**Background**

A rental firm hires out picking cells to packers of dry, wrapped goods for their busy seasons. It needs a ceiling-hung, three-arm delta picking robot with a fourth axis that turns the tool. Units move to a new site every few months, run two shifts, get knocked in transport and jam against cartons. Local fitters look after them.

**Goals**

- Workspace 600 mm across and 200 mm high.
- Payload 3 kg rated, 5 kg at most.
- 120 cycles a minute with 1 kg, each 25 mm up, 300 mm across, 25 mm down, and back.
- Turn a 3 kg, 200 mm square carton by 90 degrees within one 0.25 s traverse.
- Repeat a position within 0.2 mm.
- Keep its position reference through months of storage, and hold its arms up when power fails.
- Exposed wearing parts and moving cables are replaced on site with hand tools, without opening a sealed housing.

**Constraints**

- 300 a year, at a works cost under €7,000 without the cabinet.
- At most 80 kg, for a two-person lift with a hoist.
- The firm's frames take four pairs of M12 bolts on a 242 mm radius, 90 degrees apart, 24 mm between the bolts of a pair. Frames are either two beams up to 80 mm wide or a plate with a 200 mm window.
- The tool face works no lower than 1,000 mm below the frame.
- Tool interface ISO 9409-1-25-4-M4.
- The existing cabinet holds controller, four drives and safety relay, and takes 230 V and 3.5 kW.
- IP54 for everything electrical; no washdown.
- The maker is a small machine builder with three-axis mills and no foundry. The budget pays for one production mould.

---

**What the work asks of the arms**

A cycle of 0.5 s leaves 0.25 s for each 350 mm path. With even speeding up and slowing down, that is 2 x 0.35 / 0.25 = 2.8 m/s at the peak and 4 x 0.35 / 0.25² = 22 m/s². For strength I take 3.5 g at the workspace's rim. I estimate 310 N in a rod with 3 kg and 450 N with 5 kg, still to be tested.

**Reaching the far rim**

1. **Arms of 254 mm and rods of 600 mm.** The shoulders lie on a 139 mm radius and the platform's balls on 50 mm. The workspace lies 450 to 650 mm below the shoulders. At its far, low rim a shoulder is √(389² + 650²) = 758 mm from its ball line. A 500 mm rod with this arm reaches only 754 mm. It would need a higher workspace, and would swing 37 degrees sideways instead of 30. With 600 mm the arms work from 36 degrees above level to 77 below, inside software limits of 40 and 80.

2. **The fourth motor rides on the platform.** A telescopic shaft from the base would keep 0.4 kg of motor off the platform. But it would have to stretch from 450 to 716 mm, with a slide and two universal joints that wear in the open. A motor on the platform needs only a cable.

**Speed and play from a catalogue drive**

3. **A 750 W servo on a 25 to 1 planetary reducer, in line with each shoulder.** It gives 2.39 x 25 x 0.95 = 57 N m rated, 170 N m peak and 720 degrees/s, or 3.2 m/s at the elbow. A ratio of 40 would stop at 2.0 m/s.
   - A 1 kg payload, the platform and half the rods weigh about 2.5 kg. If one arm moved them all, that takes 2.5 x 22 x 0.254 = 14 N m.
   - The rotor, seen through the gears, has ½ x 0.68 x 0.0195² x 25² = 0.08 kg m² and adds about 7 N m.

4. **One arcminute of play.** That is 0.07 mm at the elbow. A five-minute unit is cheaper but gives 0.37 mm, beyond the whole allowance. Paired taper roller bearings in the reducer carry the arm, so the base needs no shoulder bearings.

5. **Brakes and multi-turn encoders.** Each 3.2 N m motor brake holds about 80 N m at the arm. A 5 kg load with the platform asks about 16 N m, even on one arm. A backup cell keeps the turn counts in storage.

**One casting for three shoulders**

6. **Base and drive brackets are one grey iron sand casting, with 8 mm walls in the bowl.** Bolted brackets would add three joints to align. Aluminium would save over 20 kg, but the 80 kg limit doesn't need that, and iron costs less and is stiffer at the same wall. A wooden pattern suits 300 a year.

7. **Only the pads touch the frame.** They stand 11 mm above the rim. The lid's sockets sit near its middle, so their plugs pass between the beams or through the 200 mm window.

8. **A 150 mm hatch underneath carries the brake and backup board.** The cell is changed from below while the robot hangs.

**Light where it moves fast**

9. **Upper arms are milled from 6061 as an I section,** 42 mm high with 3 mm flanges and a 4 mm web. At 170 N m the section carries 170,000 / 5,970 = 28 MPa. A carbon arm would gain little: this one's inertia is about 0.012 kg m², against 0.08 for the rotor.

10. **Rods are 12 x 8 mm carbon tube.** They buckle at π² x 100,000 x 817 / 600² = 2.2 kN, five times the load. Aluminium tube of that size adds 36 g a rod.

**Joints that stay on at full swing**

11. **The rod ends are rings round 13 mm balls.** The rods swing 30 degrees sideways. A half cup that ends at the ball's equator would bear on one side of the force only and wedge itself off against its spring. The acetal liner reaches 1 mm past the equator, so the rod's force cannot lift it. The 30 N springs only keep the rings seated and the rods from twisting. The rings' walls are 4 mm thick. At 2.5 mm, 5 kg would take them to about 0.9 of their fatigue limit; the stress falls at least in step with the wall, to 0.9 x 2.5 / 4 = 0.56. At 30 degrees a ring's edge comes 11.5 x sin 30° + 3.5 x cos 30° = 8.8 mm toward the arm or platform, which stands 16 mm from the ball's centre.

12. **Ball studs have a 6.5 mm pilot ahead of their M6 thread.** At 450 N the stud's root sees 450 x 0.016 = 7.2 N m. The pilot takes the bending, and the collar should stay seated to 12 N m. The platform's plate is 7 mm thick, because 5 mm may come near its fatigue limit with 5 kg. Its bending stress falls with the square of the thickness, to (5 / 7)² = 0.51 of that. Thicker plate and rod eyes add about 65 g in all.

**Turning the tool**

13. **A 100 W servo and a 15 to 1 planetary set** give 4.3 N m and 1,200 degrees/s. The carton needs 0.02 kg m² x 100 rad/s² = 2 N m and 720 degrees/s. Flange and spindle are one piece of steel on two angular contact bearings, back to back, whose contact lines stand 7 + 8 + 11 = 26 mm apart.

14. **The axis 4 cable runs outside, with a plug at each end.** It follows one arm and one rod in clips and ties. Inside the arm it would be protected, but every change would mean opening the base.

**Making**

- Base: cast, then milled; each drive seat is bored in a cradle, which suits three-axis mills.
- Lid and hatch: laser cut from the same 6 mm aluminium sheet.
- Pod covers: moulded in ABS. One mould serves all three and takes the mould budget.
- Arms, platform and motor adapters: milled 6061, with jigs for cross holes.
- Nose, can, tool flange, studs, rod ends, liners, pins and spools: turned, with second operations where needed.
- Gaskets: laser cut. Bails: bent from spring wire.
- Bought: servos, reducers, bearings, seals, carbon tube, springs, connectors and fasteners.

**Assembly and service**

1. Build each reducer, adapter and motor aside, then screw it into the base.
2. Fit the studs to the arms and bolt the arms to the reducers.
3. Fit the ports under the base for axis 4, air and tool signals, then lid, pod covers and hatch, joining the leads through the pods and the hatch before these are closed.
4. Build the platform with axis 4. Bond the rods in a length jig.
5. Thumb the liners onto the balls, press the rod eyes over them, and hook on the springs.
6. Plug in, clip and tie the axis 4 cable. Zero the encoders.

To change a rod, cut any cable ties on it, unhook its springs and draw its eyes off sideways.

**Check against the brief**

| Target | Verdict |
|---|---|
| Workspace 600 x 200 mm | Met: 36 degrees up to 77 down, within 40 and 80 |
| 3 kg, 5 kg at most | To be tested; rod eyes are estimated at about 0.39 and 0.56 of their fatigue limit, and the platform's plate at about 0.5 of its own with 5 kg. A crack there would drop or throw the load, so 5 kg may take neither beyond 0.6 |
| 120 cycles a minute | To be tested; speed and torque estimates leave room |
| Carton turn | Met: 2 of 4.3 N m, 720 of 1,200 degrees/s |
| 0.2 mm repeatability | To be tested; gear play is 0.07 mm at the elbow, and each ball has 0.03 mm |
| Position kept, arms held | Arms: met, 80 N m against 16. Position: to be tested; the storage time depends on the encoders' standby current |
| Exposed parts changed on site | Met: rods, liners, springs and axis 4 cable come off, and ball studs unscrew by their 8 mm flats, without opening a housing. Unplugging that cable cuts axis 4's encoder off from the backup cell, so axis 4 is then zeroed again |
| Knocks in transport | Not shown: each bracket has a threaded seat for a stop that holds its arm, but the stop isn't in the model yet and must be designed |
| €7,000 | Not costed; iron casting, catalogue drives, flat-cut lid and shared mould serve it |
| 80 kg | Met on estimate, 67 kg; to be weighed |
| Frame bolts and openings | Met: bolt holes as asked; the sockets reach 75 + 16 = 91 mm from the middle, inside the window's 100 and the beams' 171 - 40 = 131 |
| Tool face within 1,000 mm | Met in the workspace: 209 + 650 + 50 = 909 mm. With all arms at 80 degrees it would reach 1,095 mm, so the controller must also keep the platform's balls within 700 mm of the shoulders' height, a limit still to be set: 209 + 700 + 50 = 959 mm |
| ISO tool flange | Met: four M4 threads on a 25 mm circle |
| 230 V, 3.5 kW | Met at rated load: the motors are rated 2.35 kW in all, which leaves 1.15 kW for losses and controls |
| IP54 | To be tested; lids, covers and shafts have gaskets or lip seals, but the reducers sit metal to metal in the base, and the lid's earth screw sits dry in a through thread. Both places need sealant first |

**Weak spots, accepted or still open**

- A crash doesn't pop a rod off, so the drives' torque limits must protect the joints. They can't take up the rotors' momentum, so this stays open: the force of a jam on rods, studs and reducers has to be worked out before release.
- Closed pods shed little heat. The rated 57 N m is no torque to hold for hours, and the drives' thermal models must watch it. How warm the pods get over two shifts is yet to be calculated.
- The ball joints run dry and unsealed, which suits wrapped goods only. The liners' life at two shifts is to be tested.
- The moving cable bends to little more than 20 mm radius, so it is treated as a wearing part. It also carries axis 4's 220 V, and broken insulation could give a shock. That I don't accept: before release its free loops must be enlarged until it bends no tighter than 7.5 x 6 = 45 mm, or its maker's limit if that is larger; they will sweep wider, and their clearance to arms, rods and pod covers has to be worked out. So far this need is missed: the model still shows the tight loops.
- An open I section twists more than a closed tube. What that takes of the 0.2 mm must be worked out; if too much, the arm's pockets need closing plates.

design.py (build123d, millimetres) builds the pieces and their assembly, and ends with product, the parts list, where each made piece names the folder of its shop programs. Its other words: bodies: what moves as one, the first standing still; joins: how the copies of a body hold; joints: a tree, each at 0 in the pose drawn; flexible: thin and springy; loops: pins that close a linkage; couples: gears, screws, belts and cables; springs: their two ends; cables: drawn only; order: each copy with the way it comes from, and how far; show: about six seconds of the product at work; stands: false if it is held, hung or bolted down; mounted: what a wall, door or bench holds; in_place: wound, tied or threaded where it sits; yearly: how many are made in a year; spec: the ratings, loads, sizes and flows of such a product; drives: what moves each axis; tools: tool points with their payload; unit: two parts of one bought reducer or screw. Part 1 of 3:

FILE: design.py
"""Four-axis delta picker for a 600 x 200 mm workspace, hung from an overhead frame."""
import functools
import math
from collections import namedtuple

from build123d import *


# ---- Linkage. In a leg's frame x points outward, y along the shoulder toward the motor, and z = 0 is the shoulder's height.
LEGS = (0, 120, 240)
SHOULDER_R = 139
ARM_REACH, TIP_DROP = 253, 23
ROD_L, PAIR = 600, 80
PLATFORM_R = 50
ARM_UP, ARM_DOWN = 45.5, 75  # software limits, from the pose as drawn: 40 above level to 80 below
WORK_R, WORK_TOP, WORK_H = 300, 450, 200  # the workspace, with its top this far below the shoulders; it takes the arms from 36 above level to 77 below
ROD_RUN = SHOULDER_R + ARM_REACH - PLATFORM_R
ROD_LEAN = math.degrees(math.asin(ROD_RUN / ROD_L))
PLATFORM_Z = -TIP_DROP - ROD_L * math.cos(math.radians(ROD_LEAN))

# ---- Base
DRUM_R, LIP_R, LIP_Z, LIP_H, LIP_EDGE, RIM_Z = 219.5, 226, 145, 8, 6, 198
KEEL_R, KEEL_Z = 108, 39  # flat bottom of the cone
RELIEF_X, RELIEF_Z = 80, 107  # flat over each pod
DRAFT = math.tan(math.radians(1))
LUGS, LUG_AT, LUG_R, LUG_Z, LUG_BLEND = (45, 135, 225, 315), 208, 52, 172, 12
PAD_FROM, PAD_Z = 216, 209
MOUNT_AT, MOUNT_PITCH, MOUNT_D, MOUNT_SINK_D, MOUNT_SINK = 242, 24, 13.5, 20, 13  # for M12 cap screws, ISO 4762
# The bare pads bolt under two beams up to 80 wide, or under a plate with a 200 mm window, which the plugs stand through
BASE_WALL, OPENING_R, LEDGE_Z = 8, 184, 178
RIBS, RIB_T, RIB_Z = (0, 75), 7, 158
LID_R, LID_T, LID_PLAY, LID_SCREW_R, LID_SCREWS = 207, 6, 1, 197, 12
REBATE_R, LID_GASKET_T, SQUEEZE = 191, 2, 0.8  # lid and hatch seat on bare metal, and their gaskets lie in rebates inside the screws
# The board rides on a hatch in the keel, so that its cell is changed from below while the robot hangs and the encoders have their 5 V
HATCH_R, HATCH_OPENING_R, HATCH_REBATE_R, HATCH_SCREW_R, HATCH_SCREWS, HATCH_RING_R, HATCH_RING_H = 75, 60, 65, 70, 6, 84, 16
KEEL_SPOT = 2  # depth of the hatch's seat and of the ports' spot faces
FLOOR_Z, HATCH_Z = KEEL_Z + BASE_WALL, KEEL_Z + KEEL_SPOT
LID_Z = RIM_Z - LID_T
REBATE_Z, HATCH_REBATE_Z = LID_Z - SQUEEZE * LID_GASKET_T, HATCH_Z + SQUEEZE * LID_GASKET_T
EARTH_R, EARTH_TURN, EARTH_Z, EARTH_SPOT_D, EARTH_TAB_W, EARTH_TAB_H = 170, 45, 182, 22, 20, 14  # a tab under the ledge, spot faced and left bare
AIR_LEG, WRIST_LEG, TOOL_LEG = range(3)  # a port beside each arm: the tool's air, the axis 4 cable and the tool's signals
PORT_AT, PORT_SPOT_D, PORT_TURN = (85, -35), 21, -35

# ---- Drive brackets and pod covers
POD_R, POD_RISE, POD_TAPER = 68.5, 18, math.tan(math.radians(2.5))
FACE_Y, FACE_R, BEVEL_Y, BEVEL_EDGE = 27, 52, 41, 5
COLUMN_Y, FLARE_R, MOUTH_Y, COLUMN_BLEND = 89, 42, 133, 4
POCKET_R, MOUTH_R, POCKET_Y, COLUMN_WALL, CABLE_BEVEL, ROOT_R = 57, 58, 56, 10, 30, 3  # as cast; the reducer's way through it is bored with its seat
SEAT_D, SEAT_Y, THROAT_D, THROAT_Y = 120, 53, 68, 34
ZERO_R, ZERO_D, ZERO_TURN, ZERO_DEPTH = 61, 8, -85, 12  # to zero its encoder the arm is lowered onto a loose pin in this hole
STOP_R, STOP_TURN, STOP_SINK_D = 55, -125, 13  # seat of a transport stop
COVER_GASKET_T, FOAM_SQUEEZE, COVER_STOP_D = 2, 0.7, 6  # a collar round each screw stops the cover on the bracket
COVER_STOP_H = FOAM_SQUEEZE * COVER_GASKET_T
COVER_Y = MOUTH_Y + COVER_STOP_H
COVER_L, WAIST_AT, WAIST_R, WAIST_BLEND, END_R, END_EDGE, COVER_WALL = 143, 61, 57.5, 40, 51.5, 32, 3
COVER_SCREW_R, FLUTE_AT, FLUTE_R, FLUTE_ROOT, COVER_BOSS_D = 64, 7, 63, 4.5, 7

# ---- Arm drive: 750 W servo on a 25 to 1 flange-output planetary reducer, along z from the output face
ARM_RATIO, ARM_MOTOR_NM, ARM_MOTOR_PEAK, MOTOR_RPM, ARM_EFFICIENCY = 25, 2.39, 7.16, 3000, 0.95
OUTPUT_D, OUTPUT_PCD, OUTPUT_PILOT_D, OUTPUT_SCREWS = 63, 50, 31.5, 8  # bolt circle, pilot and pin of ISO 9409-1-50
REDUCER_PILOT_D, REDUCER_NOSE, COLLAR_D, COLLAR_T, COLLAR_PCD, COLLAR_SCREWS = 90, 11, 118, 7, 109, 8
REDUCER_D, REDUCER_L, REAR_PILOT_D, REAR_PILOT_H, REAR_PCD = 92, 84, 68, 3, 60
TAPER_BORE, TAPER_D, TAPER_W, TAPER_AT = 55, 80, 17, 19  # 32911
RING_GEAR_D, SUN_D, GEARS_AT, GEARS_W = 70, 12, 55, 13
CLAMP_D, CLAMP_W, CLAMP_AT, CLAMP_SCREW_X = 42, 14, 95, 14.5
ADAPTER_T, ADAPTER_BORE, ADAPTER_SINK, ADAPTER_CORNER = 24, 46, 12, 12
MOTOR_SIDE, MOTOR_PILOT_D, MOTOR_PILOT_H, MOTOR_PCD, MOTOR_SHAFT_D, MOTOR_SHAFT_L = 80, 70, 3, 90, 19, 35
MOTOR_FLANGE_T, MOTOR_BODY_L, MOTOR_L = 10, 108, 128
MOTOR_PLUGS = {"power": (-9, 58, 14, 26), "brake": (11, 84, 9, 18), "encoder": (2, 114, 22, 18)}  # x, z, width, length
MOTOR_PLUG_H = 17

# ---- Upper arm
ARM_W, ARM_H, HUB_R, HUB_BLEND, TIP_R, CROWN_R = 48, 42, 33, 30, 7, 115
KNEE_X, KNEE_R, THROAT_AT, THROAT_R = 175, 100, (218, -15), 50
HUB_RAMP_X, HUB_RAMP = 36, 5  # the hub's free side falls away by this angle
ARM_WALL, ARM_WEB, POCKET_CORNER, POCKET_END_X = 3, 4, 4, 243  # the pockets' corners have an end mill's radius
ARM_BOSSES, ARM_BOSS_D, ARM_BOSS_BORE, ARM_BOSS_Y, ARM_RIB_T, ARM_RIB_Y = ((61, 0), (193, -1)), 16, 8, 21, 7, 15
BOSS_SINK, BOSS_THREAD = 10, 11  # behind its mouth each boss is tapped M5 for a cable clip
RECESS_D, RECESS_Y, HUB_SINK_D, HUB_SINK, HUB_BORE, HUB_PILOT_H = 61, -3, 10.5, 7, 24, 3
DOWEL_D, DOWEL_L, DOWEL_SEAT, DOWEL_SLOT_L, DOWEL_SLOT_DEPTH = 6, 14, 7, 7, 7.5  # the pilot centres the arm; the dowel only clocks it, in a radial slot
DOWEL_PLAY = 0.02  # ISO 2338 h8 in the flange's H7: it slides in with no force on the reducer's bearings, and is captive between the two floors

# ---- Ball joints and rods
BALL_D, NECK_D, NECK_BLEND, COLLAR_FROM, STUD_COLLAR_D, STUD_FLATS = 13, 7, 2, 9.5, 10, 8
STUD_SEAT = (PAIR - ARM_W) / 2
FLATS_TO, FLATS_W = STUD_SEAT - 1, 6
# A pilot in a reamed bore takes the stud's bending, and the thread lies deep behind it. At 6.5 kN of preload the collar stays seated to 12 N m, a rod force of 750 N
STUD_PILOT_D, STUD_PILOT_L, STUD_ROOT_R, STUD_SINK_D = 6.5, 5, 0.3, 7.2
STUD_M, STUD_THREAD_L, STUD_RELIEF_D, STUD_RELIEF_L = 6, 9, 4.7, 2  # set with locking compound
TUBE_D, TUBE_BORE, END_L, SPIGOT_L, GLUE_GAP = 12, 8, 53, 20, 0.05  # with this wall the springs bow a rod by 0.4
TUBE_PLAY = 0.25  # glue at each end of the tube, so that the bonding jig sets the rod's length and not the saw
EYE_D, EYE_W, EYE_BLEND, TAPER_FROM, TAPER_TO = 23, 7, 8, 10, 23
# At 3.5 g on the workspace's rim a rod carries 310 N with 3 kg, and 450 N with 5 kg. The cup reaches CUP_WRAP past the ball's equator, so that this force can't lift it at any swing.
# The bare liner is thumbed onto its ball, and the eye, pressed over it, backs its lip; the spring only keeps the eye against the liner
LINER_D, LINER_FROM, LINER_STEP, WINDOW_D, EYE_LEAD_IN = 15, -2.2, 2.7, 13, 0.3
CUP_WRAP, CUP_LEAD, BALL_PLAY, LINER_PRESS = 1, 20, 0.08, 0.05  # the press fit closes the cup by 0.05 of its play
PIN_AT, PIN_D, PIN_L, PIN_END_D = 26, 5, 28, 3
SPOOL_X, SPOOL_D, SPOOL_W, SPOOL_GROOVE_D, SPOOL_GROOVE_W = 10.5, 7.5, 4, 5, 1.6  # the bail's hooks swivel on acetal
BAIL_WIRE, BAIL_TAIL, BAIL_LEG, BAIL_TURN, BAIL_BEND_R = 1.5, 2.5, 8.8, 38, 2.5
BAIL_HOOK_R = (SPOOL_GROOVE_D + BAIL_WIRE) / 2 + 0.03
SPRING_WIRE, SPRING_D, SPRING_COILS = 1.4, 11, 11  # 30 N as fitted, 38 inside its loops; its hooks carry 620 MPa, and 760 while it is hooked on

# ---- Platform and axis 4, with z = 0 at the height of the platform's balls
PLATE_T, PLATE_R, PLATE_CORNER = 7, 33, 4
NOSE_D, NOSE_FLANGE_T, NOSE_STEP_Z, NOSE_WAIST_D, NOSE_SHOULDER_Z, BARREL_D, BARREL_Z, NOSE_END_Z = 50, 6, -8.5, 47.5, -13, 35, -19, -41
SEAM_Z, SEAM_W, SEAM_DEPTH = -36, 0.6, 0.3
POST_R, POST_D, POST_L = 30, 6, 6
NOSE_SCREW_TURN, SINK_D = 20, 6.8  # ISO 10642 M3 from below, so that the can's gasket closes their holes
TOOL_D, TOOL_T, TOOL_Z, TOOL_PCD, TOOL_PILOT_D, TOOL_PILOT_H, TOOL_PIN_D = 31.5, 8, -50, 25, 16, 6.5, 4  # ISO 9409-1-25-4-M4
CAN_TOP_Z, CAN_TOP_R, CAN_EDGE, CAN_GASKET_T = 91, 30, 14, 1
CAN_Z = NOSE_FLANGE_T + SQUEEZE * CAN_GASKET_T
CAN_BORE, ROOF_Z, ROOF_EDGE, CAN_EARTH_AT = 54, 83, 9, (-4, 7)  # the roof is thick and bare inside, for the can's own earth screw
ENTRY_Z, ENTRY_Y, ENTRY_TURN = 30, 30.4, 60  # the socket faces the gap between two lobes, where no rod sweeps
# Two-stage planetary set, 15 to 1, whose carrier is keyed into the tool flange's spindle
WRIST_RATIO, WRIST_MOTOR_NM, WRIST_MOTOR_PEAK, WRIST_EFFICIENCY = 15, 0.32, 0.95, 0.9
WRIST_GEAR_D, WRIST_GEAR_Z, WRIST_RING_D, WRIST_SUN_D, WRIST_GEARS_Z, WRIST_GEARS_W = 40, -11, 35, 9, -9, 11
WRIST_PLATE_SIDE, WRIST_PLATE_T, WRIST_PLATE_CORNER = 41, 3, 6
CARRIER_D, CARRIER_T, STUB_D, STUB_L, SUN_HUB_D, SUN_HUB_H = 28, 3, 10, 18, 14, 5
# DIN 6885 A key: its flank takes 55 MPa at the rated torque and 165 at the peak, without the friction of the centre screw's clamp
KEY_W, KEY_L, KEY_EDGE, KEY_SEAT, KEYWAY, CHIP_ROOM_D, CHIP_ROOM_W = 3, 16, 0.2, 1.8, 1.4, 13.2, 3
BEARING_BORE, BEARING_D, BEARING_W, BEARING_SPLIT_D, BEARING_Z, BEARING_GAP = 17, 30, 7, 21.7, -21, 8
ABUT_IN_D, ABUT_OUT_D, SEAL_BORE, SEAL_W = 19.5, 27, 20, 4
SPINDLE_SCREW_Z, SPINDLE_SINK_D = -36, 8
BEARING_SEAT_R, JOURNAL_R = (BEARING_D - 0.01) / 2, (BEARING_BORE + 0.01) / 2  # ISO 286 fits M6 and k5
CARRIER_Z, LOWER_BEARING_Z = BEARING_Z + BEARING_W, BEARING_Z - BEARING_GAP - BEARING_W
SPINDLE_TOP_Z = CARRIER_Z - 0.3  # so that the carrier clamps the inner rings
# 100 W servo with a 40 mm frame
WRIST_SIDE, WRIST_PILOT_D, WRIST_PCD, WRIST_FLANGE_T, WRIST_BODY_L, WRIST_L, WRIST_CORNER = 40, 30, 45, 5, 54, 68, 4.5
WRIST_SHAFT_D, WRIST_SHAFT_L, WRIST_SHAFT_FLAT = 8, 6, 3.5
WRIST_MOTOR_Z, WRIST_PLUG, WRIST_PLUG_Y = NOSE_FLANGE_T + WRIST_PLATE_T, (14, 14, 5), -8

# ---- Sockets, board and cable fittings
SOCKET_R, POWER_TURN, SIGNAL_TURN, SERVICE_TURN = 75, 50, 10, -30  # three for each leg on one ring, and the brakes' in the middle
POWER_M, SIGNAL_M, PORT_M = 20, 16, 14
HYBRID_D, AIR_D = 6, 6
BOARD_L, BOARD_W, BOARD_T, BOARD_CORNER, BOARD_INSET, BOARD_POST_L = 90, 70, 1.6, 3, 5, 10
BOARD_Z = HATCH_Z + BOARD_POST_L
BOARD_HOLES = [(i * (BOARD_L / 2 - BOARD_INSET), j * (BOARD_W / 2 - BOARD_INSET)) for i in (-1, 1) for j in (-1, 1)]
BOARD_CELL, BOARD_SUPPLY, BOARD_BRAKES, BOARD_BACKUPS = (0, -3), (-33, 15), [(x, 27) for x in (26, 4, -18)], [(x, -27) for x in (27, 9, -9, -27)]
TIES, TIE_TURN, TIE_W, TIE_T = (120, 230, 340), 100, 2.5, 1  # the axis 4 cable follows the far arm and one of its rods
CLIP_W, CLIP_T, CLIP_LINER, CLIP_RIM, CLIP_BEND, CLIP_HOLE, CLIP_SCREW_X, CLIP_END = 12, 0.8, 1.5, 1.2, 1.5, 5.3, 11.5, 17.5  # P-clip for a 6 mm cable
CLIP_POST_D, CLIP_POST_L = 10, 10
SPARE_R, SPARE_Z, SPARE_STEP = 48, 96, 5  # the spare turns of the board's leads

FIT, PRESS = 0.03, 0.03  # off the diameter of a pilot, onto that of a pressed pin
LEAD_IN = 0.5
PITCH = {3: 0.5, 4: 0.7, 5: 0.8, 6: 1, 10: 1.5, PORT_M: 1, SIGNAL_M: 1.5, POWER_M: 1.5}
CLEAR = {3: 3.4, 4: 4.5, 5: 5.5, 6: 6.6}
UP, DOWN = (0, 0, 1), (0, 0, -1)
STANDING = (Align.CENTER, Align.CENTER, Align.MIN)

Bore = namedtuple("Bore", "at along d depth tap thread reamed sink", defaults=(0, 0, False, 0))


def polar(r, turn):
    return r * math.cos(math.radians(turn)), r * math.sin(math.radians(turn))


def ring_of(r, count, start=0):
    return [polar(r, start + 360 * k / count) for k in range(count)]


def spun(point, turn):
    return tuple(Vector(*point).rotate(Axis.Z, turn))


def tapped(at, along, m, thread, through=False):
    return Bore(at, along, round(m - PITCH[m], 2), thread if through else thread + 3 * PITCH[m], m, thread)


def drill(bores):
    """Takes these holes out of the piece that is being built."""
    for width, length in (("d", "depth"), ("tap", "thread")):
        if pins := [Solid.make_cylinder(getattr(b, width) / 2, getattr(b, length), Plane(b.at, z_dir=b.along)) for b in bores if getattr(b, width)]:
            add(pins, mode=Mode.SUBTRACT)
    if sinks := [Solid.make_cone(b.sink / 2, 0.5, b.sink / 2 - 0.5, Plane(b.at, z_dir=b.along)) for b in bores if b.sink]:
        add(sinks, mode=Mode.SUBTRACT)


def threads(bores):
    return [{"male": False, "d": b.tap, "pitch": PITCH[b.tap], "from": list(b.at), "to": list(Vector(b.at) + Vector(b.along) * b.thread)} for b in bores if b.tap]


def turned(*outline):
    """The body of revolution about z with these (radius, z) corners."""
    with BuildPart() as body:
        with BuildSketch(Plane.XZ):
            with BuildLine():
                Polyline(*outline, close=True)
            make_face()
        revolve(axis=Axis.Z)
    return body.part


def sleeve(bore, d, z0, z1):
    return turned((bore / 2, z0), (d / 2, z0), (d / 2, z1), (bore / 2, z1))


def corner(sketch, x, y):
    return sketch.vertices().sort_by_distance((x, y, 0))[0]


def ridges(body):
    """The sharp outside edges of a room, which are the inside corners of the piece round it."""
    faces = {}
    for face in body.faces():
        for edge in face.edges():
            faces.setdefault(edge, []).append(face)
    normals = {edge: [face.normal_at(edge @ 0.5) for face in pair] for edge, pair in faces.items() if len(pair) == 2 and edge.length > 3}
    return [edge for edge, (a, b) in normals.items() if a.dot(b) < 0.97 and not body.is_inside(edge @ 0.5 + (a - b).normalized() * 0.3)]


def stadium(half):
    """A half section in (radius, y), carried round the upright oval of a pod."""
    top, bottom = (Pos(0, 0, way * POD_RISE) * Solid.revolve(half.face(), 180, Axis((0, 0, 0), (0, -way, 0))) for way in (1, -1))
    sides = [Solid.extrude(Pos(0, 0, -POD_RISE) * face, (0, 0, 2 * POD_RISE)) for face in (half.face(), half.face().mirror(Plane.YZ))]
    return top.fuse(bottom, *sides).clean()


# ================================================================ Base
def pod_r(y):
    return POD_R - POD_TAPER * (MOUTH_Y - y)


def pocket_r(y):
    return POCKET_R + (MOUTH_R - POCKET_R) * (y - POCKET_Y) / (MOUTH_Y - POCKET_Y)


def hanger(half, radius, back, flare, top, run_out=0, ease=fillet):
    """A pod of that half section on a column that rises to top, with a hollow flare between the column's back and the pod; above the flare the back leans in by run_out."""
    with BuildSketch() as room:
        with BuildLine():
            Polyline((radius(MOUTH_Y + flare), MOUTH_Y + flare), (radius(back), back), (radius(back) + flare + 2, back), (190, back - run_out), (190, MOUTH_Y + flare), close=True)
        make_face()
        ease(corner(room, radius(back), back), flare)
    with BuildSketch() as plan:
        add(half)
        mirror(about=Plane.YZ)
    with BuildPart() as body:
        with BuildSketch(Plane.XY.offset(POD_RISE)):
            add(plan.sketch)
        extrude(amount=top - POD_RISE)
        with Locations((0, 0, POD_RISE)):
            add(Solid.revolve(room.face(), 180, Axis((0, 0, 0), (0, -1, 0))), mode=Mode.SUBTRACT)
        add(stadium(half))
    return body.part


COVER_SCREWS = [(x * COVER_SCREW_R, z * POD_RISE) for x in (-1, 1) for z in (-1, 1)] + [(0, z * (POD_RISE + COVER_SCREW_R)) for z in (-1, 1)]
COLLAR_HOLES = ring_of(COLLAR_PCD / 2, COLLAR_SCREWS, 180 / COLLAR_SCREWS)
LID_HOLES, HATCH_HOLES = ring_of(LID_SCREW_R, LID_SCREWS), ring_of(HATCH_SCREW_R, HATCH_SCREWS)
MOUNTS = [spun((MOUNT_AT, side * MOUNT_PITCH / 2, 0), turn)[:2] for turn in LUGS for side in (-1, 1)]


def on_bracket(x, y, z):
    return SHOULDER_R + x, y, z


def round_the_base(bores):
    return [b._replace(at=spun(b.at, turn), along=spun(b.along, turn)) for turn in LEGS for b in bores]


(ZERO_X, ZERO_Z), (STOP_X, STOP_Z) = polar(ZERO_R, ZERO_TURN), polar(STOP_R, STOP_TURN)
MOUTH_BORES = [tapped(on_bracket(x, MOUTH_Y, z), (0, -1, 0), 3, 10) for x, z in COVER_SCREWS]
SEAT_BORES = [tapped(on_bracket(x, SEAT_Y, z), (0, -1, 0), 5, 11) for x, z in COLLAR_HOLES]
FACE_BORES = [Bore(on_bracket(ZERO_X, FACE_Y, ZERO_Z), (0, 1, 0), ZERO_D, ZERO_DEPTH, reamed=True),
              tapped(on_bracket(STOP_X, FACE_Y, STOP_Z), (0, 1, 0), 6, 14)._replace(sink=STOP_SINK_D)]
LID_BORES = [tapped((x, y, LID_Z), DOWN, 5, 8) for x, y in LID_HOLES]
HATCH_BORES = [tapped((x, y, HATCH_Z), UP, 4, 8) for x, y in HATCH_HOLES]
EARTH_BORE = tapped((*polar(EARTH_R, EARTH_TURN), EARTH_Z), DOWN, 5, EARTH_TAB_H, through=True)
PORT_BORES = round_the_base([tapped((*PORT_AT, HATCH_Z), UP, PORT_M, FLOOR_Z - HATCH_Z + 1, through=True)])  # they run out in the root of the hatch's ring
SPOT_FACES = [Bore(EARTH_BORE.at, UP, EARTH_SPOT_D, KEEL_SPOT), *(Bore(b.at, DOWN, PORT_SPOT_D, KEEL_SPOT) for b in PORT_BORES)]
MOUNT_BORES = [Bore((x, y, LUG_Z), UP, d, depth, sink=sink) for x, y in MOUNTS for d, depth, sink in ((MOUNT_D, PAD_Z - LUG_Z, 0), (MOUNT_SINK_D, MOUNT_SINK, MOUNT_SINK_D + 2 * LEAD_IN))]
BASE_BORES = round_the_base(MOUTH_BORES + SEAT_BORES + FACE_BORES) + LID_BORES + HATCH_BORES + [EARTH_BORE] + PORT_BORES + SPOT_FACES + MOUNT_BORES


@functools.cache
def base_skin(stock=0):
    """The outside of the casting; stock is what the mouths and the lugs' pads carry before they are milled."""
    with BuildSketch() as half:
        with BuildLine():
            Polyline((pod_r(MOUTH_Y + stock), MOUTH_Y + stock), (0, MOUTH_Y + stock), (0, FACE_Y), (FACE_R, FACE_Y), (pod_r(BEVEL_Y), BEVEL_Y), close=True)
        make_face()
        fillet([corner(half, FACE_R, FACE_Y), corner(half, pod_r(BEVEL_Y), BEVEL_Y)], BEVEL_EDGE)
    bracket = hanger(half.sketch, pod_r, COLUMN_Y, FLARE_R, RELIEF_Z + 2 * COLUMN_BLEND, 20)
    with BuildSketch() as plan:
        add(half.sketch)
        mirror(about=Plane.YZ)
        split(bisect_by=Plane.XZ.offset(-COLUMN_Y))
        fillet(plan.vertices().group_by(Axis.Y)[-1], COLUMN_BLEND)
    top = PAD_Z + stock
    with BuildSketch() as bowl:
        with BuildLine():
            Polyline((0, KEEL_Z), (KEEL_R, KEEL_Z), (LIP_R, LIP_Z), (DRUM_R, LIP_Z + LIP_H), (DRUM_R - DRAFT * (top - LIP_Z - LIP_H), top), (0, top), close=True)
        make_face()
        fillet([corner(bowl, LIP_R, LIP_Z), corner(bowl, DRUM_R, LIP_Z + LIP_H), corner(bowl, KEEL_R, KEEL_Z)], LIP_EDGE)
    with BuildPart() as above_rim:
        with BuildSketch(Plane.XY.offset(RIM_Z)):
            Rectangle(2 * PAD_FROM, 2 * PAD_FROM, rotation=LUGS[0])
        extrude(amount=top - RIM_Z + 1, taper=-3)
        with BuildSketch(Plane.XY.offset(RIM_Z)):
            Circle(DRUM_R + 1)
            with PolarLocations(LUG_AT, len(LUGS), LUGS[0]):
                Circle(LUG_R + 2, mode=Mode.SUBTRACT)
        extrude(amount=top - RIM_Z + 1)
    with BuildPart() as base:
        with BuildSketch(Plane.XZ):
            add(bowl.sketch)
        revolve(axis=Axis.Z)
        with BuildSketch(Plane.XY.offset(POD_RISE)):
            with PolarLocations(SHOULDER_R, len(LEGS)):
                add(plan.sketch)
        extrude(amount=LIP_Z - POD_RISE)
        fillet(base.edges(Select.NEW), COLUMN_BLEND)
        with PolarLocations(0, len(LUGS), LUGS[0]):
            with Locations((LUG_AT, 0, LUG_Z)):
                Cone(LUG_R, LUG_R - DRAFT * (top - LUG_Z), top - LUG_Z, align=STANDING, rotation=(0, 0, 180))
        fillet([e for e in base.edges() if LUG_Z - 1 < (mid := e @ 0.5).Z < top - 1 and abs(math.hypot(mid.X, mid.Y) - DRUM_R) < 1.5 and abs(mid.Y) > 1], LUG_BLEND)
        add(above_rim.part, mode=Mode.SUBTRACT)
        with PolarLocations(0, len(LEGS)):
            with Locations((RELIEF_X, COLUMN_Y, RELIEF_Z)):
                Box(LIP_R, LIP_R, LIP_R, align=(Align.MIN, Align.MIN, Align.MAX), mode=Mode.SUBTRACT)
        with PolarLocations(SHOULDER_R, len(LEGS)):
            add(bracket)
    return base.part


WALL_R = DRUM_R - BASE_WALL


@functools.cache
def bowl_room():
    """The inside of the bowl, with its ribs, the earth tab and the hatch's ring and opening"""
    slope = (LIP_Z - KEEL_Z) / (LIP_R - KEEL_R)
    floor_r = KEEL_R + (BASE_WALL - BASE_WALL * math.hypot(1, slope)) / slope
    knee_z, ring_z = FLOOR_Z + (WALL_R - floor_r) * slope, KEEL_Z + HATCH_RING_H
    with BuildSketch() as bowl:
        with BuildLine():
            Polyline((0, KEEL_Z), (HATCH_OPENING_R, KEEL_Z), (HATCH_OPENING_R, ring_z), (HATCH_R, ring_z), (HATCH_RING_R, FLOOR_Z), (floor_r, FLOOR_Z), (WALL_R, knee_z), (WALL_R, LEDGE_Z),
                     (OPENING_R, LEDGE_Z), (OPENING_R, RIM_Z), (0, RIM_Z), close=True)
        make_face()
        fillet([corner(bowl, floor_r, FLOOR_Z), corner(bowl, WALL_R, knee_z), corner(bowl, WALL_R, LEDGE_Z)], 5)
    with BuildPart() as room:
        with BuildSketch(Plane.XZ):
            add(bowl.sketch)
        revolve(axis=Axis.Z)
        with BuildSketch():
            with PolarLocations(0, len(LEGS)):
                with Locations((RELIEF_X - BASE_WALL, COLUMN_Y - BASE_WALL)):
                    RectangleRounded(LIP_R, LIP_R, BASE_WALL, align=(Align.MIN, Align.MIN))
        extrude(amount=RELIEF_Z + BASE_WALL, mode=Mode.SUBTRACT)
        for turn in [leg + rib for leg in LEGS for rib in RIBS]:
            with BuildSketch(Plane.XZ.rotated((0, 0, turn))):
                Polygon((HATCH_REBATE_R, KEEL_Z), (DRUM_R, KEEL_Z), (DRUM_R, RIB_Z), (OPENING_R, RIB_Z), (HATCH_REBATE_R, ring_z + BASE_WALL), align=None)
            extrude(amount=RIB_T / 2, both=True, mode=Mode.SUBTRACT)
        with BuildSketch(Plane.XY.offset(EARTH_Z - EARTH_TAB_H).rotated((0, 0, EARTH_TURN))):
            SlotCenterPoint((DRUM_R, 0), (EARTH_R, 0), EARTH_TAB_W)
        extrude(amount=EARTH_TAB_H + KEEL_SPOT, mode=Mode.SUBTRACT)
        chamfer([edge for edge in ridges(room.part) if KEEL_Z + 1 < (edge @ 0.5).Z < RIM_Z - 1], ROOT_R)  # the roots' fillets are drawn flat
    return room.part


@functools.cache
def bracket_room(beyond=0):
    """The first leg's drive pocket, carried that far beyond the mouth, and its cable way up into the bowl"""
    with BuildSketch() as half:
        with BuildLine():
            Polyline((pocket_r(MOUTH_Y + beyond), MOUTH_Y + beyond), (0, MOUTH_Y + beyond), (0, POCKET_Y), (POCKET_R, POCKET_Y), close=True)
        make_face()
        fillet(corner(half, POCKET_R, POCKET_Y), ROOT_R)
    pocket = hanger(half.sketch, pocket_r, COLUMN_Y - COLUMN_WALL, CABLE_BEVEL, LIP_Z + 10, ease=chamfer)
    with BuildPart() as room:
        with Locations((SHOULDER_R, 0, 0)):
            add(pocket)
        add(turned((0, -LIP_Z), (2 * LIP_R, -LIP_Z), (2 * LIP_R, RELIEF_Z - 20), (LIP_R, RELIEF_Z - 20), (WALL_R - 2, RELIEF_Z + 25), (WALL_R - 2, RIM_Z), (0, RIM_Z)), mode=Mode.INTERSECT)
    return room.part


def make_base():
    seat = turned((0, FACE_Y), (THROAT_D / 2, FACE_Y), (THROAT_D / 2, THROAT_Y), (REDUCER_PILOT_D / 2, THROAT_Y), (REDUCER_PILOT_D / 2, SEAT_Y - LEAD_IN), (REDUCER_PILOT_D / 2 + LEAD_IN, SEAT_Y),
                  (SEAT_D / 2, SEAT_Y), (SEAT_D / 2, MOUTH_Y), (0, MOUTH_Y))
    with BuildPart() as base:
        add(base_skin())
        add(bowl_room(), mode=Mode.SUBTRACT)
        with PolarLocations(0, len(LEGS)):
            add(bracket_room(), mode=Mode.SUBTRACT)
        add(turned((0, REBATE_Z), (REBATE_R, REBATE_Z), (REBATE_R, LID_Z), (LID_R + LID_PLAY, LID_Z), (LID_R + LID_PLAY, RIM_Z - LEAD_IN), (LID_R + LID_PLAY + LEAD_IN, RIM_Z), (0, RIM_Z)), mode=Mode.SUBTRACT)
        add(turned((0, KEEL_Z), (HATCH_R + LID_PLAY, KEEL_Z), (HATCH_R + LID_PLAY, HATCH_Z), (HATCH_REBATE_R, HATCH_Z), (HATCH_REBATE_R, HATCH_REBATE_Z), (0, HATCH_REBATE_Z)), mode=Mode.SUBTRACT)
        with PolarLocations(SHOULDER_R, len(LEGS)):
            add(seat, rotation=(-90, 0, 0), mode=Mode.SUBTRACT)
        drill(BASE_BORES)
    return base.part


POWER_SOCKETS, SIGNAL_SOCKETS, SERVICE_SOCKETS = (ring_of(SOCKET_R, len(LEGS), turn) for turn in (POWER_TURN, SIGNAL_TURN, SERVICE_TURN))
AIR_AT, HYBRID_AT, TOOL_AT = (SERVICE_SOCKETS[leg] for leg in (AIR_LEG, WRIST_LEG, TOOL_LEG))
BRAKE_AT, LID_EARTH_AT = (0, 0), polar(EARTH_R - 30, EARTH_TURN + 30)
LID_THREADS = [tapped((x, y, LID_T), DOWN, m, LID_T, through=True)
               for m, places in ((POWER_M, POWER_SOCKETS + [HYBRID_AT]), (SIGNAL_M, SIGNAL_SOCKETS + [BRAKE_AT, TOOL_AT]), (PORT_M, [AIR_AT]), (5, [LID_EARTH_AT])) for x, y in places]
LID_SCREW_BORES = [Bore((x, y, LID_T), DOWN, CLEAR[5], LID_T) for x, y in LID_HOLES]
HATCH_PLATE_BORES = [Bore((x, y, LID_T), DOWN, CLEAR[4], LID_T) for x, y in HATCH_HOLES] + [tapped((x, y, LID_T), DOWN, 3, LID_T, through=True) for x, y in BOARD_HOLES]


def make_lid():
    with BuildPart() as lid:
        Cylinder(LID_R, LID_T, align=STANDING)
        chamfer(lid.edges().filter_by(GeomType.CIRCLE), LEAD_IN)
        drill(LID_SCREW_BORES + LID_THREADS)
    return lid.part


def make_hatch():
    with BuildPart() as hatch:
        Cylinder(HATCH_R, LID_T, align=STANDING)
        drill(HATCH_PLATE_BORES)
    return hatch.part


def rebate_gasket(rebate_r, opening_r):
    with BuildPart() as gasket:
        with BuildSketch():
            Circle(rebate_r - 0.3)
            Circle(opening_r + 1, mode=Mode.SUBTRACT)
        extrude(amount=LID_GASKET_T)
    return gasket.part


def make_lid_gasket():
    return rebate_gasket(REBATE_R, OPENING_R)


def make_hatch_gasket():
    return rebate_gasket(HATCH_REBATE_R, HATCH_OPENING_R)


def make_board():
    with BuildPart() as board:
        with BuildSketch():
            RectangleRounded(BOARD_L, BOARD_W, BOARD_CORNER)
            with Locations(*BOARD_HOLES):
                Circle(3.2 / 2, mode=Mode.SUBTRACT)
            with Locations(BOARD_CELL):
                with Locations((-23.24, 6), (23.24, -6)):  # pegs of the AA holder, Keystone 2460
                    Circle(2.64 / 2, mode=Mode.SUBTRACT)
            with Locations(*BOARD_BRAKES):
                with Locations((-4.5, 1.96), (4.5, 1.96)):  # pegs of the Micro-Fit header, Molex 43650-0215
                    Circle(1.27 / 2, mode=Mode.SUBTRACT)
        extrude(amount=BOARD_T)
    return board.part


# ================================================================ Pod cover, along y from its rim
def cover_half(inset):
    """Half the cover's section, that far inside its skin."""
    with BuildSketch() as half:
        with BuildLine():
            Polyline((WAIST_R - inset, WAIST_AT), (END_R - inset, COVER_L - inset), (0, COVER_L - inset), (0, 0), (POD_R - inset, 0))
            TangentArc((POD_R - inset, 0), (WAIST_R - inset, WAIST_AT), tangent=(-2 * DRAFT, 1))
        make_face()
        fillet(corner(half, END_R, COVER_L), END_EDGE - inset)
        fillet(corner(half, WAIST_R, WAIST_AT), WAIST_BLEND + inset)
    return half.sketch


def flutes(grow):
    """The six round-bottomed vees that lead a key to the cover's screws, grown by a wall."""
    root, reach = FLUTE_ROOT + grow, 18
    lean = DRAFT * COVER_L
    with BuildSketch(Plane.XZ.offset(grow - FLUTE_AT)) as vee:
        tip = FLUTE_R - root * math.sqrt(2)
        Polygon((tip, 0), (tip + reach, -reach), (tip + reach, reach), align=None)
        fillet(vee.vertices().sort_by(Axis.X)[0], root)
    flute = Solid.extrude(vee.sketch.face(), (-lean, COVER_L, 0))
    spots = [(x * 180, z * POD_RISE) for x in (0, 1) for z in (-1, 1)] + [(-90, POD_RISE), (90, -POD_RISE)]
    return [Pos(0, 0, z) * Rot(0, turn, 0) * flute for turn, z in spots]


@functools.cache
def cover_skin():
    with BuildPart() as skin:
        add(stadium(cover_half(0)))
        for flute in flutes(0):
            add(flute, mode=Mode.SUBTRACT)
    return skin.part


@functools.cache
def cover_room():
    with BuildPart() as room:
        add(stadium(cover_half(COVER_WALL)))
        for flute in flutes(COVER_WALL):
            add(flute, mode=Mode.SUBTRACT)
        with Locations(*[Plane((x, 0, z), z_dir=(0, 1, 0)) for x, z in COVER_SCREWS]):
            Cone(COVER_BOSS_D / 2, COVER_BOSS_D / 2 + 2 * DRAFT * FLUTE_AT, FLUTE_AT - 1, align=STANDING, mode=Mode.SUBTRACT)
        fillet([edge for edge in ridges(room.part) if (edge @ 0.5).Y > 0.5], COVER_WALL / 3)
    return room.part


COVER_BORES = [Bore((x, -COVER_STOP_H, z), (0, 1, 0), CLEAR[3], COVER_STOP_H + FLUTE_AT) for x, z in COVER_SCREWS]


def cover_stops():
    return [Plane(b.at, z_dir=b.along) * Solid.make_cylinder(COVER_STOP_D / 2, COVER_STOP_H) for b in COVER_BORES]


def make_pod_cover():
    with BuildPart() as cover:
        add(cover_skin())
        add(cover_room(), mode=Mode.SUBTRACT)
        add(cover_stops())
        drill(COVER_BORES)
    return cover.part


def make_cover_gasket():
    with BuildPart() as gasket:
        with BuildSketch():
            SlotCenterToCenter(2 * POD_RISE, 2 * POD_R, rotation=90)
            SlotCenterToCenter(2 * POD_RISE, SEAT_D - 2, rotation=90, mode=Mode.SUBTRACT)
            with Locations(*COVER_SCREWS):
                Circle(COVER_STOP_D / 2, mode=Mode.SUBTRACT)
        extrude(amount=COVER_GASKET_T)
    return gasket.part


# ================================================================ Arm drive
COLLAR_AT = SEAT_Y - ARM_W / 2
OUTPUT_HOLES = ring_of(OUTPUT_PCD / 2, OUTPUT_SCREWS, 180 / OUTPUT_SCREWS)
REAR_HOLES, MOTOR_HOLES = ring_of(REAR_PCD / 2, 4), ring_of(MOTOR_PCD / 2, 4, 45)
REAR_BORES = [tapped((x, y, REDUCER_L + REAR_PILOT_H), DOWN, 5, 9) for x, y in REAR_HOLES]
DOWEL_BORE = Bore((-OUTPUT_PCD / 2, 0, 0), UP, DOWEL_D, DOWEL_SEAT)
OUTPUT_BORES = [tapped((x, y, 0), UP, 6, 13) for x, y in OUTPUT_HOLES] + [DOWEL_BORE]
CLAMP_SEAT_Y = 5
CLAMP_BORES = [tapped((CLAMP_SCREW_X, -0.75, CLAMP_AT), (0, -1, 0), 5, 17, through=True), Bore((CLAMP_SCREW_X, 0, CLAMP_AT), (0, 1, 0), CLEAR[5], CLAMP_D),
               Bore((CLAMP_SCREW_X, CLAMP_SEAT_Y, CLAMP_AT), (0, 1, 0), 9, CLAMP_D)]
ADAPTER_MOTOR_BORES = [tapped((x, y, ADAPTER_T), DOWN, 6, ADAPTER_T, through=True) for x, y in MOTOR_HOLES]
ADAPTER_BORES = [Bore((x, y, ADAPTER_T), DOWN, d, depth) for x, y in REAR_HOLES for d, depth in ((CLEAR[5], ADAPTER_T), (9, ADAPTER_SINK))]
ACCESS_BORE = Bore((CLAMP_SCREW_X, MOTOR_SIDE / 2, CLAMP_AT - REDUCER_L), (0, -1, 0), 8.5, 30, 10, 13)


def make_reducer_housing():
    shoulder, end, gears = REDUCER_L - 0.3, REDUCER_L + REAR_PILOT_H, TAPER_AT + 2 * TAPER_W + 1  # the adapter seats on the end, where its screws are
    with BuildPart() as housing:
        add(turned((TAPER_D / 2, REDUCER_NOSE), ((REDUCER_PILOT_D - FIT) / 2 - 1, REDUCER_NOSE), ((REDUCER_PILOT_D - FIT) / 2, REDUCER_NOSE + 1), ((REDUCER_PILOT_D - FIT) / 2, COLLAR_AT),
                   (COLLAR_D / 2, COLLAR_AT), (COLLAR_D / 2, COLLAR_AT + COLLAR_T), (REDUCER_D / 2, COLLAR_AT + COLLAR_T), (REDUCER_D / 2, shoulder),
                   ((REAR_PILOT_D - FIT) / 2, shoulder), ((REAR_PILOT_D - FIT) / 2, end - LEAD_IN), (REAR_PILOT_D / 2 - LEAD_IN, end), (15, end),
                   (15, end - 14), (RING_GEAR_D / 2, end - 14), (RING_GEAR_D / 2, gears), (TAPER_D / 2, gears)))
        drill(REAR_BORES + [Bore((x, y, COLLAR_AT), UP, CLEAR[5], COLLAR_T) for x, y in COLLAR_HOLES])
    return housing.part


def make_reducer_output():
    """Output flange and planet carrier; the two stages' planets are drawn as one set of smooth wheels"""
    with BuildPart() as output:
        add(turned((OUTPUT_PILOT_D / 2, 0), (OUTPUT_D / 2 - LEAD_IN, 0), (OUTPUT_D / 2, LEAD_IN), (OUTPUT_D / 2, TAPER_AT), (TAPER_BORE / 2, TAPER_AT), (TAPER_BORE / 2, GEARS_AT),
                   (SUN_D, GEARS_AT), (SUN_D, GEARS_AT - 2), (0, GEARS_AT - 2), (0, 6), (OUTPUT_PILOT_D / 2, 6)))
        with Locations((0, 0, GEARS_AT)):
            with PolarLocations((RING_GEAR_D + SUN_D) / 4, 3):
                Cylinder((RING_GEAR_D - SUN_D) / 4 - 0.15, GEARS_W, align=STANDING)
        drill(OUTPUT_BORES)
    return output.part


def make_reducer_input():
    """Sun wheel with the slit hub that clamps the motor's shaft."""
    low, high, floor = CLAMP_AT - CLAMP_W / 2, CLAMP_AT + CLAMP_W / 2, REDUCER_L + ADAPTER_T - MOTOR_SHAFT_L - 1
    with BuildPart() as hub:
        add(turned((0, GEARS_AT), (SUN_D / 2, GEARS_AT), (SUN_D / 2, floor - 3), (14.95, floor - 3), (14.95, low), (CLAMP_D / 2, low), (CLAMP_D / 2, high),
                   (MOTOR_SHAFT_D / 2 + LEAD_IN, high), (MOTOR_SHAFT_D / 2, high - LEAD_IN), (MOTOR_SHAFT_D / 2, floor), (0, floor)))
        with Locations((0, 0, low)):
            Box(CLAMP_D, 1.5, CLAMP_W, align=(Align.MIN, Align.CENTER, Align.MIN), mode=Mode.SUBTRACT)
        drill(CLAMP_BORES)
    return hub.part


def make_reducer_bearing():
    with BuildPart() as bearing:
        add(sleeve(TAPER_BORE + 0.06, TAPER_D, 0, TAPER_W))
        for z in (0, TAPER_W - 2):
            add(sleeve(TAPER_BORE + 9, TAPER_D - 7, z, z + 2), mode=Mode.SUBTRACT)
    return bearing.part


def lip_seal(shaft_d, d, width):
    """A rotary shaft seal; its lip is drawn into the shaft by its preload."""
    r, t = shaft_d / 2, width / 4
    return turned((r + 0.6 * t, 0), (d / 2, 0), (d / 2, width), (d / 2 - 0.9 * t, width), (d / 2 - 0.9 * t, t), (r + 1.3 * t, t), (r + 0.7 * t, 3.4 * t), (r - 0.15 * t, 3.2 * t), (r - 0.15 * t, 2.4 * t))


def make_reducer_seal():
    return lip_seal(OUTPUT_D, TAPER_D, 7)


def make_motor_adapter():
    with BuildPart() as adapter:
        with BuildSketch():
            RectangleRounded(MOTOR_SIDE, MOTOR_SIDE, ADAPTER_CORNER)
        extrude(amount=ADAPTER_T)
        floor = ADAPTER_T - MOTOR_PILOT_H - 1
        add(turned((0, 0), (REAR_PILOT_D / 2 + LEAD_IN, 0), (REAR_PILOT_D / 2, LEAD_IN), (REAR_PILOT_D / 2, REAR_PILOT_H), (ADAPTER_BORE / 2, REAR_PILOT_H), (ADAPTER_BORE / 2, floor),
                   (MOTOR_PILOT_D / 2, floor), (MOTOR_PILOT_D / 2, ADAPTER_T - LEAD_IN), (MOTOR_PILOT_D / 2 + LEAD_IN, ADAPTER_T), (0, ADAPTER_T)), mode=Mode.SUBTRACT)
        drill(ADAPTER_MOTOR_BORES + ADAPTER_BORES + [ACCESS_BORE])
    return adapter.part


def servo_shell(side, corner_r, flange_t, body_l, length, pilot_d, holes, screw):
    """The square outside of a servo, with a channel at each corner for the screws and a round encoder cap."""
    with BuildPart() as shell:
        with BuildSketch():
            RectangleRounded(side, side, corner_r)
        extrude(amount=body_l)
        with BuildSketch(Plane.XY.offset(flange_t)):
            with PolarLocations(math.hypot(*holes[0]) + 2 * screw, 4, 45):
                SlotCenterToCenter(4 * screw, 2.2 * screw)
        extrude(amount=body_l, mode=Mode.SUBTRACT)
        add(turned((0, -side / 32), (pilot_d / 2 - LEAD_IN, -side / 32), ((pilot_d - FIT) / 2, LEAD_IN - side / 32), ((pilot_d - FIT) / 2, body_l), (0.44 * side, body_l), (0.44 * side, length - 3), (0.44 * side - 3, length), (0, length)))
        drill([Bore((x, y, 0), UP, CLEAR[screw], flange_t) for x, y in holes])
    return shell.part


SERVO_BEARING, SERVO_BEARINGS_AT = (20, 42, 12), (2, 70)  # 6004
SERVO_STATOR, SERVO_BRAKE, SERVO_ENCODER = (40, 72, 18, 66), (20.4, 66, 84, 104), (10.4, 48, 108, 122)  # bore, outside, from, to


def make_arm_servo_case():
    seat, (front, rear), width = SERVO_BEARING[1], SERVO_BEARINGS_AT, SERVO_BEARING[2]
    with BuildPart() as case:
        add(servo_shell(MOTOR_SIDE, ADAPTER_CORNER, MOTOR_FLANGE_T, MOTOR_BODY_L, MOTOR_L, MOTOR_PILOT_D, MOTOR_HOLES, 6))
        for x, z, w, length in MOTOR_PLUGS.values():
            with Locations((x, MOTOR_SIDE / 2 - 10, z)):
                Box(w, MOTOR_PLUG_H + 10, length, align=(Align.CENTER, Align.MIN, Align.CENTER))
        for d, z0, z1 in ((21, -MOTOR_PILOT_H, MOTOR_L - 3), (seat, front, rear + width), (SERVO_STATOR[1], front + width, rear), (SERVO_BRAKE[1], *SERVO_BRAKE[2:]), (SERVO_ENCODER[1] + 12, SERVO_ENCODER[2], MOTOR_L - 3)):
            add(sleeve(0, d, z0, z1), mode=Mode.SUBTRACT)
    return case.part


def make_arm_servo_rotor():
    journal, (bore, _, z0, z1) = SERVO_BEARING[0] / 2, SERVO_STATOR
    with BuildPart() as rotor:
        add(turned((0, -MOTOR_SHAFT_L), (MOTOR_SHAFT_D / 2 - LEAD_IN, -MOTOR_SHAFT_L), (MOTOR_SHAFT_D / 2, LEAD_IN - MOTOR_SHAFT_L), (MOTOR_SHAFT_D / 2, -MOTOR_PILOT_H), (journal, -MOTOR_PILOT_H),
                   (journal, SERVO_BEARINGS_AT[0] + SERVO_BEARING[2]), (journal + 3, SERVO_BEARINGS_AT[0] + SERVO_BEARING[2]), (journal + 3, z0), (bore / 2 - 0.5, z0), (bore / 2 - 0.5, z1), (journal + 3, z1),
                   (journal + 3, SERVO_BEARINGS_AT[1]), (journal, SERVO_BEARINGS_AT[1]), (journal, SERVO_BRAKE[3]), (5, SERVO_BRAKE[3]), (5, SERVO_ENCODER[3]), (0, SERVO_ENCODER[3])))
    return rotor.part


def make_arm_servo_stator():
    return sleeve(*SERVO_STATOR)


def make_arm_servo_bearing():
    return sleeve(SERVO_BEARING[0] + 0.06, SERVO_BEARING[1], 0, SERVO_BEARING[2])


def make_arm_servo_brake():
    return sleeve(*SERVO_BRAKE)


def make_arm_servo_encoder():
    return sleeve(*SERVO_ENCODER)

# ================================================================ Upper arm, about the shoulder; its outlines are drawn in (x, z)
@functools.cache
def arm_outline():
    top, tip = ARM_H / 2, Vector(ARM_REACH, -TIP_DROP)
    crown = Vector(ARM_REACH - math.sqrt((CROWN_R - TIP_R) ** 2 - (CROWN_R - top - TIP_DROP) ** 2), top - CROWN_R)
    brow = tip + (tip - crown).normalized() * TIP_R
    back = Vector(THROAT_AT) - tip
    chin = tip + back.normalized().rotate(Axis.Z, math.degrees(math.acos(TIP_R / back.length))) * TIP_R
    root = math.sqrt(HUB_R ** 2 - top ** 2)
    with BuildSketch() as outline:
        with BuildLine():
            Polyline(chin, THROAT_AT, (KNEE_X, -top), (root, -top))
            ThreePointArc((root, -top), (-HUB_R, 0), (root, top))
            Line((root, top), (crown.X, top))
            RadiusArc((crown.X, top), brow, CROWN_R)
            ThreePointArc(brow, tip + Vector(polar(TIP_R, -40)), chin)
        make_face()
        fillet([corner(outline, root, top), corner(outline, root, -top)], HUB_BLEND)
        fillet(corner(outline, KNEE_X, -top), KNEE_R)
        fillet(corner(outline, *THROAT_AT), THROAT_R)
    return outline.sketch


def rounded(sketch, r):
    """The sketch's faces with every sharp corner rounded, as an end mill leaves a pocket."""
    return [Face(face.outer_wire().offset_2d(-r).offset_2d(r)) for face in sketch.faces()]


@functools.cache
def arm_pockets():
    """Each level of the side pockets: the y of its floor and its outlines."""
    with BuildSketch() as whole:
        add(arm_outline())
        offset(amount=-ARM_WALL)
        Circle(HUB_R + 1, mode=Mode.SUBTRACT)
        with Locations((POCKET_END_X, -TIP_DROP / 2)):
            Rectangle(ARM_H, ARM_H, rotation=-30, align=(Align.MIN, Align.CENTER), mode=Mode.SUBTRACT)
    upper = rounded(whole.sketch, POCKET_CORNER)
    with BuildSketch() as middle:
        add(upper)
        with Locations(*ARM_BOSSES):
            Circle(ARM_BOSS_D / 2, mode=Mode.SUBTRACT)
    with BuildSketch() as lower:
        add(middle.sketch)
        with Locations(*ARM_BOSSES):
            Rectangle(ARM_RIB_T, 2 * ARM_H, mode=Mode.SUBTRACT)
    return [(ARM_BOSS_Y, upper), (ARM_RIB_Y, list(middle.faces())), (ARM_WEB / 2, rounded(lower.sketch, POCKET_CORNER - 0.9))]


@functools.cache
def dowel_slot():
    with BuildSketch() as slot:
        with Locations((OUTPUT_PCD / 2, 0)):
            SlotOverall(DOWEL_SLOT_L, DOWEL_D + FIT)
    return slot.face()


def stud_seats(x, z):
    """A thread and a reamed pilot bore from each side of a bar that lies along y."""
    mouths = [((x, side * ARM_W / 2, z), (0, -side, 0)) for side in (-1, 1)]
    return [b for at, along in mouths for b in (tapped(at, along, STUD_M, STUD_PILOT_L + STUD_RELIEF_L + STUD_THREAD_L + 2), Bore(at, along, STUD_PILOT_D, STUD_PILOT_L + 0.5, reamed=True, sink=STUD_SINK_D))]


TIP_BORES = stud_seats(ARM_REACH, -TIP_DROP)
HUB_BORES = [Bore((x, RECESS_Y, z), (0, 1, 0), d, depth) for x, z in OUTPUT_HOLES for d, depth in ((CLEAR[6], ARM_W / 2 - RECESS_Y), (HUB_SINK_D, HUB_SINK))]
BOSS_MOUTHS = [Bore((x, side * ARM_BOSS_Y, z), (0, -side, 0), ARM_BOSS_BORE, BOSS_SINK) for side in (-1, 1) for x, z in ARM_BOSSES]
BOSS_BORES = [tapped((x, BOSS_SINK - ARM_BOSS_Y, z), (0, 1, 0), 5, BOSS_THREAD)._replace(depth=2 * (ARM_BOSS_Y - BOSS_SINK)) for x, z in ARM_BOSSES]


def make_upper_arm():
    side = ARM_W / 2
    with BuildPart() as arm:
        with BuildSketch(Plane.XZ):
            add(arm_outline())
        extrude(amount=side, both=True)
        for floor, faces in arm_pockets():
            for way in (1, -1):
                with BuildSketch(Plane.XZ.offset(way * floor)):
                    add(faces)
                extrude(amount=way * side, mode=Mode.SUBTRACT)
        with BuildSketch():
            Polygon((HUB_RAMP_X, -side), (HUB_RAMP_X - 100, 100 * math.tan(math.radians(HUB_RAMP)) - side), (HUB_RAMP_X - 100, -side), align=None)
        extrude(amount=2 * HUB_R, both=True, mode=Mode.SUBTRACT)
        pilot, end = (OUTPUT_PILOT_D - FIT) / 2, side + HUB_PILOT_H
        add(turned((0, side), (pilot, side), (pilot, end - LEAD_IN), (pilot - LEAD_IN, end), (0, end)), rotation=(-90, 0, 0))
        add(turned((0, -side), (RECESS_D / 2, -side), (RECESS_D / 2, RECESS_Y), (HUB_BORE / 2, RECESS_Y), (HUB_BORE / 2, end), (0, end)), rotation=(-90, 0, 0), mode=Mode.SUBTRACT)
        with BuildSketch(Plane.XZ.offset(-side)):
            add(dowel_slot())
        extrude(amount=DOWEL_SLOT_DEPTH, mode=Mode.SUBTRACT)
        drill(TIP_BORES + HUB_BORES + BOSS_MOUTHS + BOSS_BORES)
    return arm.part


# ================================================================ Ball joints and rods, each about its ball's centre
def knob(ball_r, stem_r, blend, rest):
    """Half section of a ball on a stem along +y, which goes on through the corners of rest."""
    neck = math.sqrt(ball_r ** 2 - stem_r ** 2)
    with BuildSketch() as half:
        with BuildLine():
            ThreePointArc((0, -ball_r), (ball_r, 0), (stem_r, neck))
            Polyline((stem_r, neck), *rest, (0, rest[-1][1]), (0, -ball_r))
        make_face()
        fillet(corner(half, stem_r, neck), blend)
    return half.sketch


STUD_PILOT_R, STUD_THREAD_FROM = (STUD_PILOT_D - FIT) / 2, STUD_SEAT + STUD_PILOT_L + STUD_RELIEF_L
STUD_END, STUD_RELIEF_Z = STUD_THREAD_FROM + STUD_THREAD_L, STUD_THREAD_FROM - STUD_RELIEF_L / 2
STUD_SHANK = [(STUD_COLLAR_D / 2, STUD_SEAT), (STUD_PILOT_R, STUD_SEAT), (STUD_PILOT_R, STUD_RELIEF_Z), (STUD_M / 2, STUD_RELIEF_Z), (STUD_M / 2, STUD_END - 0.7), (STUD_M / 2 - 0.7, STUD_END)]


@functools.cache
def stud_section(stock=0):
    foot = COLLAR_FROM - (STUD_COLLAR_D - NECK_D) / 2
    outline = knob(BALL_D / 2 + stock, NECK_D / 2, NECK_BLEND, [(NECK_D / 2, foot), (STUD_COLLAR_D / 2, COLLAR_FROM), *STUD_SHANK])
    with BuildSketch() as half:
        add(outline)
        fillet(corner(half, NECK_D / 2, foot), NECK_BLEND)
        fillet(corner(half, *STUD_SHANK[1]), STUD_ROOT_R)
        with Locations(((STUD_RELIEF_D + STUD_RELIEF_L) / 2, STUD_RELIEF_Z)):
            Circle(STUD_RELIEF_L / 2, mode=Mode.SUBTRACT)
    return half.face()


def make_ball_stud():
    section = stud_section()
    with BuildPart() as stud:
        with BuildSketch(Plane.XZ):
            add(section)
        revolve(axis=Axis.Z)
        with PolarLocations(STUD_FLATS / 2, 2):
            with Locations((0, 0, FLATS_TO - FLATS_W)):
                Box(2, STUD_COLLAR_D, FLATS_W, align=(Align.MIN, Align.CENTER, Align.MIN), mode=Mode.SUBTRACT)
    return stud.part


SPIGOT_R = TUBE_BORE / 2 - GLUE_GAP
END_SPIGOT = [(TUBE_D / 2, END_L), (SPIGOT_R, END_L), (SPIGOT_R, END_L + SPIGOT_L - LEAD_IN), (SPIGOT_R - LEAD_IN, END_L + SPIGOT_L)]
CHEEK = [(EYE_W / 2, -EYE_D / 2 - 1), (EYE_W / 2, TAPER_FROM), (TUBE_D / 2 + 0.2, TAPER_TO), (EYE_D / 2 + 1, TAPER_TO), (EYE_D / 2 + 1, -EYE_D / 2 - 1)]
LINER_SEAT = Bore((0, -EYE_W / 2, 0), (0, 1, 0), LINER_D, EYE_W / 2 + LINER_STEP, sink=LINER_D + 2 * EYE_LEAD_IN)
WINDOW = Bore((0, EYE_W / 2, 0), (0, -1, 0), WINDOW_D, EYE_W)
CROSS_BORE = Bore((-TUBE_D / 2, 0, PIN_AT), (1, 0, 0), PIN_D, TUBE_D, reamed=True)


@functools.cache
def rod_end_section():
    return knob(EYE_D / 2, TUBE_D / 2, EYE_BLEND, END_SPIGOT).face()


def make_rod_end():
    """The rod runs along +z; the ball enters from -y and the spring pulls that way."""
    section = rod_end_section()
    with BuildPart() as end:
        with BuildSketch(Plane.XZ):
            add(section)
        revolve(axis=Axis.Z)
        with BuildSketch(Plane.YZ):
            with BuildLine():
                Polyline(*CHEEK, close=True)
            make_face()
            mirror(about=Plane.YZ)
        extrude(amount=EYE_D, both=True, mode=Mode.SUBTRACT)
        drill([WINDOW, CROSS_BORE])
        drill([LINER_SEAT])
    return end.part


LINER_R, CUP_R = (LINER_D + LINER_PRESS) / 2, (BALL_D + BALL_PLAY) / 2
LINER_OUTSIDE = [(LINER_R, LINER_FROM), (LINER_R, LINER_STEP - 0.3), (LINER_R - 0.3, LINER_STEP)]
CUP_LIP_R = math.sqrt(CUP_R ** 2 - CUP_WRAP ** 2)
CUP_MOUTH = [(CUP_LIP_R - (LINER_FROM + CUP_WRAP) * math.tan(math.radians(CUP_LEAD)), LINER_FROM), (CUP_LIP_R, -CUP_WRAP)]


def make_liner():
    with BuildPart() as liner:
        add(turned((0, -CUP_WRAP), *CUP_MOUTH[::-1], *LINER_OUTSIDE, (0, LINER_STEP)))
        Sphere(CUP_R, mode=Mode.SUBTRACT)
    return liner.part


PIN_R, PIN_END_R, PIN_SHOULDER = (PIN_D + PRESS) / 2, (PIN_END_D + 2 * PRESS) / 2, SPOOL_X - SPOOL_W / 2
